People who touch up their make-up away from home want several face powders in one slim case, with a mirror good enough to work by. We need a four-shade pressed-powder compact with a mirrored lid. It is opened with one thumb while the other hand holds it, and it is also used standing on a table. The lid has to stay wherever the user leaves it. Shut, the compact rides in a handbag. It must not spring open there, and it should keep loose powder in, though it need not be airtight. The mirror must never touch the powder.

The outside is to be glossy white, with a mirror-bright gold surround about the powders. This is a middle-priced product: it must look and feel well made, but every extra piece and every minute of handwork counts. It will meet skin oils, cosmetic oils and warmth.

The maker is a plastics moulding and light press shop. It cannot promise small plastic features much closer than ±0.035 mm. Assembly is by hand with simple fixtures, with no time to adjust single compacts. Mirrors and powder are bought in.

| Need | Target or limit |
|---|---|
| Yearly volume | 100,000 |
| Size, shut | at most 85 × 90 × 20 mm |
| Mass, filled | at most 90 g |
| Powder | four shades, at least 3.5 g each |
| Each powder's face, for a 20 mm brush | at least 25 mm both ways |
| Mirror | at least 60 × 60 mm |
| Lid opening | at least 90° on a table, 150° in the hand |
| Lid holding | stays at any angle |
| Force at the front edge, to open and to shut | 3 to 10 N |
| Finger on a powder | 10 N |
| Life | 3,000 openings |
| Print area underneath | at least 45 × 45 mm |

The designer's answer:

**What the lid and the finger ask**

Three loads matter. The lid must hold its own weight at any angle. With its mirror it comes to about 30 g, centred 38 mm from the hinge, so the moment is 0.030 × 9.81 × 38 = 11 N mm. The catch must yield to a thumbnail at 3 to 10 N. A finger presses a powder with 10 N.

**Fitting four powders and a face into one outline**

1. *Two by two.* Four powders in a row fail even in the longest case allowed: 90 mm less two 2 mm walls leaves 21.5 mm each before any divider, and the brush needs 25. Two by two, each pan can be 29.5 mm square. Two wells of 29.9 mm, a 0.9 mm divider and a gold border of about 4.7 mm a side make a 70.2 mm square. With the case walls that gives 75 mm of width. The length is 80 mm, because the catch and the hinge need room in front and behind.

2. *A separate gold insert.* Gold on the base itself would mean masking the white part of every case. Instead, one ABS insert is metallised on its own and welded into a white ABS base. It stands 1 mm above the rim when placed and 0.7 mm after the weld, and the shut lid surrounds it as a dust lap.

3. *Separate pans.* Pressing powder straight into the insert would put the filler's punch on a finished gold part. Aluminium cups of 0.3 mm sheet take that load elsewhere and come back full. Each sits on a hot-melt dot, 14 mm across and 0.3 mm thick, with its rim 0.2 mm below the gold.

4. *A glass mirror that fills the lid.* It measures 70 × 72 × 1.1 mm. A flat mirror shows about twice its own width, so the user sees some 140 mm of face. Tape holds it without clips and keeps most splinters together. The lid is 5 mm deep inside, so the glass lies 3.7 mm above its rim. The powder rises 2.7 mm above the base's rim at most, before the weld's 0.3 mm is taken off.

**A lid that stays where it is left**

5. *Friction in the hinge.* A moulded strap hinge would need polypropylene and would not hold the lid. A spring adds pieces, and a detent holds at set angles only. Two grooved steel pins, 1.5 × 14 mm, do both jobs. The ridged half of each is fast in the base, and the smooth half drags in an eye of the lid.

6. *Two short pins, not one rod.* A rod through the 43 mm knuckle would need mould cores 21.5 mm long from each side, 14 times their thickness. Each eye is only 5.3 mm deep, under four times.

7. *Flats inside the eyes.* A plain round hole, held to ±0.035 mm and still tight on the thinnest pin, could be stretched by 0.115 / 1.385 = 8% on the thickest, far past ABS's yield. Each eye is 1.49 mm round with three flats on a 1.42 mm circle, so three narrow strips take most of the squeeze. Pins run from 1.475 to 1.5 mm. The squeeze is therefore at least 1.475 − 1.455 = 0.02 mm and at most 1.5 − 1.385 = 0.115 mm. I estimate 54 to 324 N mm of drag from both eyes, still to be tested. Half the least figure would still hold the lid.

8. *Seats in solid shoulders.* Each pin sits for 8.8 mm in a 1.46 mm hole that is closed all round. A wider 1.8 mm way in squares it up before it bites.

9. *Opening to 180°.* The shoulders are rounded to 4.7 mm about the axis, and the lid's rim swings past at 5 mm. At 180° a cove in the lid's back lands on a ledge at the foot of the notch. On a table the lid goes to about 105° before its heel passes below the base. There its weight lies about 19 mm behind the rear foot: 30 g × 19 mm against 50 g × 38 mm, so the compact stands.

**A catch for one thumbnail**

10. *A nib and a lip, moulded in.* Magnets or a push button would add pieces to buy and fit. Here a tab on the lid, 34.5 mm wide, drops into a recess in the base. Its lip rides over a 4 mm wide nib with 0.2 mm of overlap; 0.3 mm could take up to 11.5 N, which is 1.5 N over the limit. The lid's top and the 1 mm wall behind the nib bow to let it pass. Both sides of the nib are ramps, so a lift frees it. Below the tab, 3.9 mm of height is left for the nail.

11. *No free lift.* When shut, the nib still presses 0.1 mm into the lip's ramp, so the lid does not rattle.

**Making**

- Base: ABS moulding, with slides for the pin holes and for the underside of the nib. It is gated in a dimple underneath, off the glossy faces.
- Lid: ABS moulding, with slides at the knuckle. The catch's hollow is only 0.25 mm deep and strips off the core. The cove thins the wall at the knuckle to 2.3 mm.
- Insert: ABS moulding, gated from below, then metallised. Its edges are rounded for the lacquer.
- Pan: blanked, drawn, restruck for its tight corners, trimmed and tumbled.
- Mirror tape and label: PET film, cut on steel-rule dies, with 3 mm corners.
- Bought: grooved pins to ISO 8745, cut mirrors, hot melt, and powders pressed into our pans by a filler.

**Assembly**

1. Put the insert into the base and weld it.
2. Stick tape and mirror into the lid.
3. Lay the knuckle in the notch and press in a pin from each side, smooth end first.
4. Try the swing and the catch.
5. Dose the glue and seat the filled pans.
6. Stick on the label.

**Check against the brief**

- Size: met, 75 × 80.2 × 16.5 mm.
- Mass: met, about 80 g (43 g of ABS, 16 g of powder, 14 g of glass, 4 g of pans, and small parts).
- Powder: met, about 4 g each, 28.9 mm across.
- Mirror: met, 70 × 72 mm.
- Mirror never touching the powder: missed, because warmth or alcohol can free a pan from its glue. The mirror clears the powder by at least 1 mm with no load on the lid and the pans fast; whether it stays clear when squeezed in a full bag is to be tested.
- Opening: met, 105° on a table and 180° in the hand.
- Holding at any angle: to be tested. The drag is an estimate, and creep and oils may lower it.
- Catch force: missed at the worst of the tolerances, by my estimate. Staying shut in a handbag: to be tested. I expect 6 to 7 N to open and to shut. With 0.3 mm of overlap it would be 8 to 9 N, of which middling hinges take 2.4 N, and with the tightest hinges 10 to 11.5 N, which would miss the limit. Those hinges alone take 324 / 78 = 4.2 N, which leaves the catch 5.8 N, and it would take up to 11.5 − 4.2 = 7.3 N. Its share falls with the overlap. At 0.2 mm, and with the nib moulded 0.035 mm proud, it is 7.3 × 0.235 / 0.3 = 5.7 N, so 9.9 N in all. With the lip 0.035 mm proud as well, it is 7.3 × 0.27 / 0.3 = 6.6 N, so 10.8 N in all, which would still miss the limit. With the loosest hinges, at 54 / 78 = 0.7 N, and the nib 0.035 mm short, 0.7 + (8 − 2.4) × 0.165 / 0.3 = 3.8 N is left, and with the lip as short, 0.7 + (8 − 2.4) × 0.13 / 0.3 = 3.1 N. The smaller overlap holds less firmly in a bag. Before release the catch must be made softer and its overlap larger, so that ±0.035 mm counts for less, and the forces worked out anew.
- Finger load: to be tested. Taken as a lone 14 mm strip across the well, the 1.2 mm floor sees (10 × 30 / 4) / (14 × 1.2² / 6) = 22 MPa, about half of ABS's yield. A press at a pan's edge also peels the glue.
- Life of 3,000 openings: to be tested.
- Oils and warmth: not shown. ABS that stays squeezed about the pins can craze in oils. Hinged cases and the gold's lacquer must be tried oiled and warm, and a more resistant grade or lacquer chosen if they fail.
- Print area: met, a 50 mm square label.
- Dust: to be tested. The lap is not a seal.
- Cost: not costed.
- Yearly volume: not shown; the hours of moulding and handwork for 100,000 have to be worked out.

Weak spots still open:

- Forcing the lid past its stop works on a lever of 78 / 4.7 = 16.6, so 10 N at the tab puts about 166 N on the ledge. That can damage the pin seats, so their strength must be worked out, and the shoulders stiffened if it falls short.
- The base's wall is only 1.0 to 1.1 mm thick behind recess and notch. Whether it fills, and bears bowing at the nib for life, is still to be worked out.
- Its solid corners, about 4 mm thick in front and 5.5 mm behind, may show sink marks. If the first mouldings do, the corners must be cored out.

One more weak spot is a miss: warmth or alcohol can free a pan from its glue. Its powder then reaches the mirror after 3.7 − 2.7 + 0.3 = 1.3 mm, so before release the dots, still hot melt in the model below, need a glue that, warm or wetted with alcohol, still holds a filled pan when the shut compact is knocked upside down, to be chosen by test; it may cost more or have to be dosed hotter.

design.py (build123d, millimetres) builds the pieces and their assembly, and ends with product, the parts list, where each made piece names the folder of its shop programs. Its other words: bodies: what moves as one, the first standing still; joints: a tree, each at 0 in the pose drawn; loose: taken away before the rest moves; show: about six seconds of the product at work; carries: the load of its use; yearly: how many are made in a year; spec: the ratings, loads, sizes and flows of such a product; tolerances: datums, sizes and fits that matter, by piece.

FILE: design.py
"""Four-pan face powder compact: a moulded clamshell with a friction hinge, a snap catch and a mirror."""
from math import cos, degrees, radians, sin, sqrt, tan

from build123d import *


# Case
WIDTH, LENGTH, CORNER_R = 75, 80, 4
LID_H, WALL = 6.8, 2
BASE_H = 9.4  # the hinge axis lies at half of it, so that the lid's rim swings round the shoulders
FLOOR = 1.8  # floor of the base and top of the lid
EDGE_R, RIM_R, BLEND_R = 2, 0.3, 0.5
DRAFT, FIT_DRAFT = 1, 0.5
SHUT_OFF = 3  # lean of the steps on which the halves of a mould meet
SEAM = 0.3  # between the shut rims at the hinge; they meet in front
GATE_Y, DIMPLE_D, DIMPLE_H = 30, 5, 0.3  # the stub of the base's gate stands in a dimple
FRONT, REAR, LEAN = -LENGTH / 2, LENGTH / 2, tan(radians(DRAFT))

# Hinge: the grooved half of each pin is fast in the base; the lid's eyes drag on the smooth halves, and that holds the lid
NOTCH_W, NOTCH_D = 43.4, 4.5
KNUCKLE_W, EYE_R, EYE_L = 43, 2.1, 6
AXIS_DROP = 4.7  # from the rim of the base
SCOOP_D, SCOOP_R, SCOOP_FLAT = 1, 1, 0.4  # the scoop begins lower than the tab, which is in its slide's way
COVE_W, COVE_TOP, COVE_DROP, COVE_R, COVE_TAPER = 39.4, 4.3, 2.7, 1, 3  # cores out the wall that carries the knuckle
PIN_D, PIN_L, PIN_CREST, PIN_POINT, PIN_RIDGE_R = 1.5, 14, 1.6, 0.2, 0.2  # grooved pin to ISO 8745
PIN_HOLE, PIN_WAY, LEAD = 1.46, 1.8, 0.2  # its hole, the wider way in that squares it up, and the chamfers
EYE_HOLE, EYE_FLATS = 1.49, 1.42  # each eye, and the circle within its three flats, which keep a drag on the thinnest pin
HOLE_BAND = 0.035  # plus or minus, on the pins' holes and on the circle within the flats
PIN_GRIP, EYE_BORE = 5, 5.3  # how far pin and hole go into the knuckle
STOP, LEDGE_W, LEDGE_H = 180, 37, 1.4  # the cove's floor meets a ledge at the foot of the notch
ON_TABLE = 105  # opened further, the lid's heel passes below the base, so the compact is then in the hand
AXIS_Y, AXIS_Z, EYE_Z = REAR - EYE_R, BASE_H - AXIS_DROP, -AXIS_DROP - SEAM
PIN_X, COVE_Y = KNUCKLE_W / 2 - PIN_GRIP, REAR - WALL
UPRIGHT, SHUT = 90, -degrees(SEAM / (AXIS_Y - FRONT))

# Catch: the tab fills the upper part of the recess; lid and recess wall bow as its lip rides over the nib, which then presses on the lip's ramp
RECESS_W, RECESS_D, NIB_W, NIB_R = 35, 2.8, 4, 0.6
SILL = 2.2  # height of the recess's floor
TAB_W, TAB_H, TAB_R, TAB_TAPER, TAB_PROUD = 34.5, 3.3, 1.2, 3, 0.1
TAB_PLAY = 0.3  # between the tab and the wall of the recess
OVERLAP, PRELOAD = 0.2, 0.1  # how far lip and nib push each other aside in passing, and when shut
LIP_DROP, LIP_LEAD, LIP_RAMP = 2.1, 0.5, 1  # the lip below the rim; depth and height of its lead-in
HOLLOW_W, HOLLOW_H, HOLLOW_D = 5, 1.6, 0.25  # shallow enough to strip off the core
CATCH_WALL = RECESS_D - TAB_PLAY
LIP_Y = FRONT + CATCH_WALL - LIP_DROP * LEAN
NIB_Y = LIP_Y - OVERLAP + NIB_R
NIB_Z = BASE_H - LIP_DROP + sqrt(2) * NIB_R - (NIB_Y - LIP_Y) - PRELOAD

# Pans and powder
PAN, PAN_R = 29.5, 1
PAN_H, SHEET, PAN_FOOT_R, PAN_SUNK = 3.5, 0.3, 0.9, 0.2
GLUE_D, GLUE_T = 14, 0.3
CAKE_FOOT, CAKE_TOP, CAKE_R = 27.8, 18, 1
CAKE_SLOPE, CAKE_SUNK = 22, 0.1
CAKE_SWELL = 0.02  # pressed powder springs back and grips its pan
PAN_INSIDE = PAN - 2 * SHEET

# Insert
INSERT, INSERT_R, INSERT_Y, WELL_R = 70.2, 1.2, -0.8, 0.4
PROUD = 1  # above the rim, as a dust lap
DIVIDER = 0.9  # 0.6 would not fill
INSERT_WALL, RIB, INSERT_PLAY, PAN_PLAY = 1.2, 0.9, 0.15, 0.2
RIDGE, MELT = 0.45, 0.3  # energy director of the ultrasonic weld, and how far it melts down
POCKET_D, POCKET_H = 4, 0.6  # the stub of the insert's gate hangs into a pocket in the floor of the base
INSERT_H = BASE_H + PROUD - FLOOR
WELL, WELL_H = PAN + 2 * PAN_PLAY, PAN_SUNK + PAN_H + GLUE_T
PITCH = WELL + DIVIDER

# Mirror and label
MIRROR_W = 70
MIRROR_L, MIRROR_T, MIRROR_R = 72, 1.1, 1
TAPE, TAPE_T, FILM_R = 60, 0.2, 3
LABEL, LABEL_T, LABEL_PLAY, LABEL_SUNK = 50, 0.1, 0.5, 0.15
SEAT_Z = LID_H - FLOOR

BEHIND, ASIDE = 90.5, 70
COMPACTS = [(0, UPRIGHT), (BEHIND, SHUT)]  # place in y, angle of the lid

ALONG_X = (0, 90, 0)


def level(z, y=0):
    """A level plane at height z."""
    return Plane(origin=(0, y, z))


def uprights(piece):
    """The faces that have no draft yet."""
    return piece.faces().filter_by(lambda face: abs(face.normal_at().Z) < 1e-6)


def edges_at(piece, z):
    """The edges at height z."""
    return piece.edges().filter_by_position(Axis.Z, z - 1e-3, z + 1e-3)


def make_base(under=0):
    """Origin in the middle of the underside. The mould's core pins are thinner than their holes by under."""
    with BuildPart() as base:
        with BuildSketch():
            RectangleRounded(WIDTH, LENGTH, CORNER_R)
        extrude(amount=BASE_H)
        # Thumb recess
        with BuildSketch(level(SILL, FRONT)):
            Rectangle(RECESS_W, 2 * RECESS_D)
        extrude(amount=BASE_H, mode=Mode.SUBTRACT)
        draft(uprights(base), level(BASE_H), -DRAFT)
        fillet(edges_at(base, (SILL + BASE_H) / 2).group_by(Axis.Y)[0], BLEND_R)
        fillet(edges_at(base, 0), EDGE_R)
        # Hinge notch
        with BuildSketch(level(BASE_H, REAR)):
            RectangleRounded(NOTCH_W, 2 * NOTCH_D, BLEND_R)
        extrude(amount=-BASE_H, mode=Mode.SUBTRACT)
        draft(uprights(base), level(BASE_H), FIT_DRAFT)
        fillet(edges_at(base, BASE_H), RIM_R)
        # The notch's rear edges are broken toward the foot, so that the parting leans as it follows them
        with BuildSketch(level(0, REAR + WALL / 2)):
            Trapezoid(NOTCH_W + 2 * WALL, WALL, 45, rotation=180)
            offset(amount=BASE_H * tan(radians(SHUT_OFF)), kind=Kind.INTERSECTION)
        extrude(amount=BASE_H, taper=SHUT_OFF, mode=Mode.SUBTRACT)
        # The ledge stops the lid with its lower edge, as far from the pins as the base allows
        with BuildSketch(level(0, 2 * AXIS_Y - COVE_Y)):
            RectangleRounded(LEDGE_W, NOTCH_D, BLEND_R, align=(Align.CENTER, Align.MAX))
        extrude(amount=LEDGE_H, taper=COVE_TAPER)
        # The shoulders fall away about the hinge axis, so that the lid's rim clears them
        with BuildSketch(Plane.YZ), Locations((AXIS_Y, AXIS_Z)):
            Rectangle(NOTCH_D, BASE_H, align=Align.MIN)
            Circle(AXIS_DROP, mode=Mode.SUBTRACT)
        extrude(amount=WIDTH, both=True, mode=Mode.SUBTRACT)
        # Seat of the insert; the corners beside notch and recess stay solid
        with BuildSketch(level(FLOOR, INSERT_Y)):
            RectangleRounded(INSERT, INSERT, INSERT_R)
            offset(amount=INSERT_PLAY)
        extrude(amount=BASE_H, mode=Mode.SUBTRACT)
        draft(uprights(base), level(FLOOR), FIT_DRAFT)
        fillet(edges_at(base, FLOOR), BLEND_R)
        # Pocket under the insert's gate
        with BuildSketch(level(FLOOR, INSERT_Y)):
            Circle(POCKET_D / 2)
        extrude(amount=-POCKET_H, taper=45, mode=Mode.SUBTRACT)
        # Nib
        with BuildSketch(Plane.YZ), Locations((NIB_Y, NIB_Z)):
            Circle(NIB_R)
            Rectangle(NIB_R, 2 * NIB_R, align=(Align.MIN, Align.CENTER))
        extrude(amount=NIB_W / 2, both=True)
        # Stepped pin holes
        with Locations((0, AXIS_Y, AXIS_Z)):
            Cylinder((PIN_HOLE - under) / 2, WIDTH, rotation=ALONG_X, mode=Mode.SUBTRACT)
        with BuildPart(mode=Mode.SUBTRACT) as way_in:
            with BuildSketch(Plane.YZ.offset(PIN_X + PIN_L)), Locations((AXIS_Y, AXIS_Z)):
                Circle((PIN_WAY - under) / 2)
            extrude(amount=WIDTH / 2 - PIN_X - PIN_L, taper=-FIT_DRAFT)
            chamfer(way_in.edges().sort_by(Axis.X)[0], LEAD)
            mirror(about=Plane.YZ)
        # The gate's dimple and the label's recess
        with BuildSketch(level(0, GATE_Y)):
            Circle(DIMPLE_D / 2)
        extrude(amount=DIMPLE_H, taper=45, mode=Mode.SUBTRACT)
        with BuildSketch():
            RectangleRounded(LABEL, LABEL, FILM_R)
            offset(amount=LABEL_PLAY)
        extrude(amount=LABEL_SUNK, mode=Mode.SUBTRACT)
    return base.part


def make_lid(under=0):
    """As it lies when shut; origin in the middle of the plane of its rim. under: as for the base."""
    inner = AXIS_Y - EYE_R + EYE_Z * LEAN
    with BuildPart() as lid:
        with BuildSketch():
            RectangleRounded(WIDTH, LENGTH, CORNER_R)
        extrude(amount=LID_H, taper=DRAFT)
        fillet(edges_at(lid, LID_H), EDGE_R)
        fillet(edges_at(lid, 0), RIM_R)
        with BuildSketch():
            RectangleRounded(WIDTH - 2 * WALL, LENGTH - 2 * WALL, CORNER_R - WALL)
            # The wall steps in above tab and knuckle, and so closes the recess and the notch of the base
            with Locations((0, FRONT)):
                Rectangle(TAB_W, 2 * CATCH_WALL, mode=Mode.SUBTRACT)
            with Locations((0, REAR)):
                Rectangle(KNUCKLE_W, 2 * (REAR - inner), mode=Mode.SUBTRACT)
        extrude(amount=SEAT_Z, mode=Mode.SUBTRACT)
        draft(uprights(lid), level(0), -DRAFT)
        fillet(edges_at(lid, SEAT_Z), BLEND_R)
        # Tab
        with BuildPart() as tab:
            with BuildSketch(Plane.XZ.offset(-FRONT - CATCH_WALL)), Locations((0, (BLEND_R - TAB_H) / 2)):
                Trapezoid(TAB_W, TAB_H + BLEND_R, 90 - TAB_TAPER, rotation=180)
            extrude(amount=CATCH_WALL + TAB_PROUD)
            draft(uprights(tab).sort_by(Axis.Y)[0], level(0), DRAFT)
            draft(uprights(tab), level(0), -DRAFT)
            fillet(edges_at(tab, -TAB_H).filter_by(Axis.Y), TAB_R)
        # Its lip lies between a lead-in and the nib's hollow
        with BuildSketch(Plane.YZ), Locations((LIP_Y, -TAB_H)):
            Polygon((-LIP_LEAD, 0), (LIP_LEAD, 0), (LIP_LEAD, 2 * LIP_RAMP), align=None)
        extrude(amount=TAB_W / 2, both=True, mode=Mode.SUBTRACT)
        with BuildSketch(Plane.XZ.offset(-LIP_Y - HOLLOW_D)), Locations((0, HOLLOW_H / 2 - LIP_DROP)):
            Rectangle(HOLLOW_W + 2 * HOLLOW_D, HOLLOW_H + 2 * HOLLOW_D)
        extrude(amount=2 * HOLLOW_D, taper=45, mode=Mode.SUBTRACT)
        # Knuckle: a web that is scooped out above a half-round bar, and a full eye at each end
        with BuildPart() as knuckle:
            with BuildSketch(Plane.YZ):
                Polygon((AXIS_Y - EYE_R, EYE_Z), (REAR, EYE_Z), *[(REAR - z * LEAN, z) for z in (-TAB_H, BLEND_R)], (inner, 0), align=None)
                with Locations((AXIS_Y, EYE_Z)):
                    Circle(EYE_R)
                Polygon((inner, -TAB_H), (inner, EYE_Z), (inner + SCOOP_D, EYE_Z), (inner + SCOOP_D, EYE_Z + SCOOP_FLAT),
                        align=None, mode=Mode.SUBTRACT)
                fillet(vertices().sort_by_distance((inner, -TAB_H))[0], SCOOP_R)
            extrude(amount=KNUCKLE_W / 2, both=True)
            with Locations((0, AXIS_Y, EYE_Z)), GridLocations(KNUCKLE_W - EYE_L, 0, 2, 1):
                Cylinder(EYE_R, EYE_L, rotation=ALONG_X)
            draft(knuckle.faces().group_by(lambda face: round(abs(face.center().X), 3))[-1], level(0), -FIT_DRAFT)
        # The cove in its back keeps the wall even under the glossy top
        with BuildPart(mode=Mode.SUBTRACT) as cove:
            with BuildSketch(Plane.XZ.offset(-COVE_Y)), Locations((0, (COVE_TOP - COVE_DROP) / 2)):
                RectangleRounded(COVE_W, COVE_TOP + COVE_DROP, COVE_R)
            extrude(amount=-2 * WALL, taper=-COVE_TAPER)
            fillet(cove.edges().group_by(Axis.Y)[0], BLEND_R)
        fillet(lid.edges(Select.NEW), RIM_R)
        # Pin holes
        with BuildPart(mode=Mode.SUBTRACT):
            mouth = Plane((KNUCKLE_W / 2, AXIS_Y, EYE_Z), x_dir=(0, 1, 0), z_dir=(1, 0, 0))
            with BuildSketch(mouth):
                Circle((EYE_HOLE - under) / 2)
                RegularPolygon((EYE_FLATS - under) / 2, 3, major_radius=False, mode=Mode.INTERSECT)
            extrude(amount=-EYE_BORE)
            with BuildSketch(mouth):
                Circle(EYE_HOLE / 2 + LEAD)
            extrude(amount=-2 * LEAD, taper=45)
            mirror(about=Plane.YZ)
    return lid.part


def make_insert():
    """As moulded, before the weld; origin in the middle of the plane that its ridge stands on."""
    tray, deck = PITCH + WELL + 2 * INSERT_WALL, INSERT_H - INSERT_WALL
    with BuildPart() as insert:
        with BuildSketch():
            RectangleRounded(INSERT, INSERT, INSERT_R)
        extrude(amount=INSERT_H, taper=FIT_DRAFT)
        fillet(edges_at(insert, INSERT_H), BLEND_R)
        # Hollow below; the skirt ends in the ridge that is welded to the floor
        with BuildSketch():
            RectangleRounded(INSERT - 2 * INSERT_WALL, INSERT - 2 * INSERT_WALL, BLEND_R)
        extrude(amount=deck, taper=FIT_DRAFT, mode=Mode.SUBTRACT)
        chamfer(edges_at(insert, 0), RIDGE)
        # The tray hangs from the frame; two crossed ribs land on the floor as the ridge melts
        with BuildSketch(level(deck)):
            RectangleRounded(tray, tray, WELL_R + INSERT_WALL)
        extrude(amount=-WELL_H)
        with BuildSketch(level(deck)):
            Rectangle(PITCH + WELL, RIB)
            Rectangle(RIB, PITCH + WELL)
        extrude(amount=MELT - deck)
        draft(uprights(insert), level(MELT), -FIT_DRAFT)
        fillet(edges_at(insert, deck), RIM_R)
        # Wells
        with BuildSketch(level(INSERT_H)), GridLocations(PITCH, PITCH, 2, 2):
            RectangleRounded(WELL, WELL, WELL_R)
        extrude(amount=-WELL_H, mode=Mode.SUBTRACT)
        draft(uprights(insert), level(INSERT_H), FIT_DRAFT)
        fillet(insert.faces().sort_by(Axis.Z)[-1].inner_wires().edges() + edges_at(insert, INSERT_H - WELL_H), RIM_R)
    return insert.part


def make_pan():
    with BuildPart() as pan:
        with BuildSketch():
            RectangleRounded(PAN, PAN, PAN_R)
        extrude(amount=PAN_H)
        fillet(edges_at(pan, 0), PAN_FOOT_R)
        with BuildSketch(level(SHEET)):
            RectangleRounded(PAN_INSIDE, PAN_INSIDE, PAN_R - SHEET)
        extrude(amount=PAN_H, mode=Mode.SUBTRACT)
        fillet(edges_at(pan, SHEET), PAN_FOOT_R - SHEET)
    return pan.part


def make_cake():
    """Fills its pan, and rises by four slopes to a flat top."""
    side, depth = PAN_INSIDE + CAKE_SWELL, PAN_H - SHEET - CAKE_SUNK
    with BuildPart() as cake:
        with BuildSketch(level(depth)):
            Rectangle(CAKE_FOOT, CAKE_FOOT)
        extrude(amount=(CAKE_FOOT - CAKE_TOP) / 2 * tan(radians(CAKE_SLOPE)), taper=90 - CAKE_SLOPE)
        fillet(cake.edges() - edges_at(cake, depth), CAKE_R)
        with BuildSketch():
            RectangleRounded(side, side, PAN_R - SHEET)
        extrude(amount=depth)
        fillet(edges_at(cake, 0), PAN_FOOT_R - SHEET)
    return cake.part


def make_hinge_pin():
    """Origin at the smooth end."""
    with BuildPart() as pin:
        with BuildSketch():
            Circle(PIN_D / 2)
        extrude(amount=PIN_L)
        chamfer(edges_at(pin, 0), PIN_POINT)
        # Each of the three tapered grooves is drawn as the ridge that it throws up
        with BuildSketch(level(PIN_L)), PolarLocations(PIN_CREST / 2 - PIN_RIDGE_R, 3):
            Circle(PIN_RIDGE_R)
        extrude(amount=-PIN_L / 2, taper=FIT_DRAFT)
    return pin.part


def make_glue_dot():
    with BuildPart() as dot:
        with BuildSketch():
            Circle(GLUE_D / 2)
        extrude(amount=GLUE_T)
    return dot.part


def flat(width, length, radius, thickness):
    with BuildPart() as sheet:
        with BuildSketch():
            RectangleRounded(width, length, radius)
        extrude(amount=thickness)
    return sheet.part


def make_mirror():
    return flat(MIRROR_W, MIRROR_L, MIRROR_R, MIRROR_T)


def make_mirror_tape():
    return flat(TAPE, TAPE, FILM_R, TAPE_T)


def make_label():
    return flat(LABEL, LABEL, FILM_R, LABEL_T)


def lid_place(y, angle):
    """The lid of a compact that lies at y, opened by angle."""
    return Pos(0, y + AXIS_Y, AXIS_Z) * Rot(-angle, 0, 0) * Pos(0, -AXIS_Y, -EYE_Z)


if __name__ == "__main__":
    base, lid, insert, pin, pan, cake = make_base(), make_lid(), make_insert(), make_hinge_pin(), make_pan(), make_cake()
    glass, tape, dot, label = make_mirror(), make_mirror_tape(), make_glue_dot(), make_label()
    bases, lids = [Pos(0, y, 0) for y, _ in COMPACTS], [lid_place(*pose) for pose in COMPACTS]
    pins = [Pos(0, AXIS_Y, AXIS_Z) * Rot(0, side, 0) * Pos(0, 0, PIN_X) for side in (-90, 90)]
    wells = [Pos(0, INSERT_Y, BASE_H + PROUD - WELL_H) * place for place in GridLocations(PITCH, PITCH, 2, 2)]
    front_left, rear_left, front_right, rear_right = (well * Pos(0, 0, GLUE_T + SHEET) for well in wells)
    assembly = Compound(children=[
        *[at * base for at in bases],  # Base
        *[at * lid for at in lids],  # Lid
        *[at * place * pin for at in bases for place in pins],  # Hinge pin
        *[at * Pos(0, INSERT_Y, FLOOR) * insert for at in bases],  # Insert
        *[at * Pos(0, INSERT_Y, SEAT_Z - TAPE_T) * tape for at in lids],  # Mirror tape
        *[at * Pos(0, INSERT_Y, SEAT_Z - TAPE_T - MIRROR_T) * glass for at in lids],  # Mirror
        *[at * well * dot for at in bases for well in wells],  # Glue dot
        *[at * well * Pos(0, 0, GLUE_T) * pan for at in bases for well in wells],  # Pan
        *[at * front_left * cake for at in bases],  # Pink powder
        *[at * rear_left * cake for at in bases],  # Bronze powder
        *[at * front_right * cake for at in bases],  # Brown powder
        *[at * rear_right * cake for at in bases],  # Coral powder
        *[at * Pos(0, 0, LABEL_SUNK - LABEL_T) * label for at in bases],  # Label
    ])

SHADES = {"Pink powder": "#e9607a", "Bronze powder": "#b47868", "Brown powder": "#744535", "Coral powder": "#e97f79"}


def put(copy, way=(0, 0, 1)):
    return {"put": [copy], "from": list(way), "travel": 25}


def compact(n, y, angle):
    """How compact n is joined, how it moves and how it goes together."""
    base, lid, insert, tape, glass, label = (f"{name}-{n}" for name in ("Base", "Lid", "Insert", "Mirror tape", "Mirror", "Label"))
    left, right = f"Hinge pin-{2 * n - 1}", f"Hinge pin-{2 * n}"
    fills = [(f"Glue dot-{k}", f"Pan-{k}", f"{shade}-{n}") for k, shade in enumerate(SHADES, 4 * n - 3)]
    inside = (0, -sin(radians(angle)), -cos(radians(angle)))
    hinging = [{"group": f"lid {n}", "steps": [put(lid), put(tape, inside), put(glass, inside)]},
               put(f"@lid {n}"), put(left, (-1, 0, 0)), put(right, (1, 0, 0))]
    # Powder goes in loose and glue molten, and both take their shapes in place
    filling = [step for dot, pan, cake in fills
               for step in ({"group": f"filled {pan}", "steps": [put(pan), put(cake)]}, put(dot), put(f"@filled {pan}"))]
    catch_root = lid_place(y, angle) * Pos(0, FRONT + CATCH_WALL / 2, SEAT_Z)
    return {
        "bodies": [(f"base {n}", [base, insert, left, right, label, *sum(fills, ())]), (f"lid {n}", [lid, tape, glass])],
        "joins": [[left, base, "press"], [right, base, "press"],  # the ridges cut into the seat, so the pins neither turn nor walk
                  [insert, base, "weld"],  # ultrasonic; the insert sinks by MELT onto its ribs, but stands here as before the weld
                  [tape, lid, "glue"], [glass, tape, "glue"], [label, base, "glue"],  # by the films' own adhesive
                  *[[dot, other, "glue"] for dot, pan, _ in fills for other in (insert, pan)],
                  *[[cake, pan, "press"] for _, pan, cake in fills]],  # loose powder compacted in the pan, not a press fit
        "joints": [{"name": f"lid {n}", "type": "hinge", "on": f"base {n}", "moves": f"lid {n}", "at": [0, y + AXIS_Y, AXIS_Z],
                    "axis": [-1, 0, 0], "range": [SHUT - angle, STOP - angle], "after": {"set aside": ASIDE},
                    "holds_by": [left, lid],  # both pins drag alike
                    "lifted": True}],  # only beyond ON_TABLE
        "stops": [{"joint": f"lid {n}", "at": end - angle, "between": [lid, base]} for end in (SHUT, STOP)],
        "limbs": [{"name": f"catch {n}", "of": lid, "at": list(catch_root.position), "axis": [-1, 0, 0],
                   "box": [[-TAB_W / 2, FRONT - 2 * TAB_PROUD, -TAB_H], [TAB_W / 2, FRONT + RECESS_D, SEAT_Z - 0.01]],
                   "range": [0, degrees(OVERLAP / (SEAT_Z + LIP_DROP))]}],
        "followers": [{"joint": f"catch {n}", "between": [f"catch {n}", base], "toward": -1}],
        "order": [put(base), put(insert), *(filling + hinging if angle == SHUT else hinging + filling), put(label, (0, 0, -1))],
    }


opened, shut = (compact(n, *pose) for n, pose in enumerate(COMPACTS, 1))

product = {
    "name": "Four-pan face powder compact (one open, one shut)",
    "yearly": 100000,  # compacts, which are sold singly; counts, mass and cost here are for two
    "pieces": {
        "Base": {"folder": "base", "material": "ABS", "finish": "white plastic"},
        "Lid": {"folder": "lid", "material": "ABS", "finish": "white plastic"},
        "Insert": {"folder": "insert", "material": "ABS", "finish": "polished bronze"},  # vacuum-metallised in a gold tone
        "Hinge pin": {"bought": f"grooved pin, half-length taper grooves, ISO 8745 {PIN_D} x {PIN_L}", "material": "stainless steel 303",
                      "finish": "stainless steel", "grams": 0.2},
        "Pan": {"folder": "pan", "material": "aluminium 3003-H14", "finish": "aluminium"},
        "Mirror tape": {"folder": "mirror_tape", "material": "PET", "finish": "white plastic"},  # adhesive on both faces
        "Label": {"folder": "label", "material": "PET", "finish": "white plastic"},  # adhesive on one face
        "Mirror": {"bought": f"silvered glass mirror {MIRROR_W} x {MIRROR_L} x {MIRROR_T}, edges smoothed", "material": "glass",
                   "finish": "chrome", "grams": 14},  # clear glass, silvered on its back
        "Glue dot": {"bought": "hot-melt glue, dosed from a nozzle", "material": "EVA", "finish": "#e8dcb0 plastic", "grams": 0.05},
        **{shade: {"bought": f"cosmetic {shade.lower()}, pressed into the pan by the filler", "material": "talc and mica",
                   "finish": f"{colour} paint", "grams": 4} for shade, colour in SHADES.items()},
    },
    "bodies": dict(opened["bodies"] + shut["bodies"]),
    "joints": [{"name": "set aside", "type": "slide", "on": "base 1", "moves": "base 2", "at": [0, BEHIND, 0], "axis": [0, 1, 0],
                "range": [0, ASIDE], "loose": True}, *opened["joints"], *shut["joints"]],
    **{key: opened[key] + shut[key] for key in ("joins", "stops", "limbs", "followers", "order")},
    "tolerances": {piece: {"features": [{"at": [side * x, AXIS_Y, z], "size": [-HOLE_BAND, HOLE_BAND]} for side in (-1, 1)]}
                   for piece, x, z in (("Base", PIN_X + PIN_L / 2, AXIS_Z), ("Lid", PIN_X + PIN_GRIP / 2, EYE_Z))},
    "carries": [{"on": ["Pink powder-1"], "newtons": 10}],  # a finger on a cake
    "spec": {"size": [WIDTH, None, None], "grams": 80 * len(COMPACTS),
             "work": [{"drive": "lid 2", "by": "finger", "out": "lid 2", "travel": STOP}]},
    "show": [{"move": {"set aside": ASIDE}, "seconds": 0.5},
             {"move": {"lid 1": SHUT - UPRIGHT}, "seconds": 1.5},
             {"move": {"lid 1": ON_TABLE - UPRIGHT, "lid 2": ON_TABLE}, "seconds": 2},
             {"move": {"lid 1": 0, "lid 2": 0}, "seconds": 1.5},
             {"move": {"set aside": 0}, "seconds": 0.5}],
}
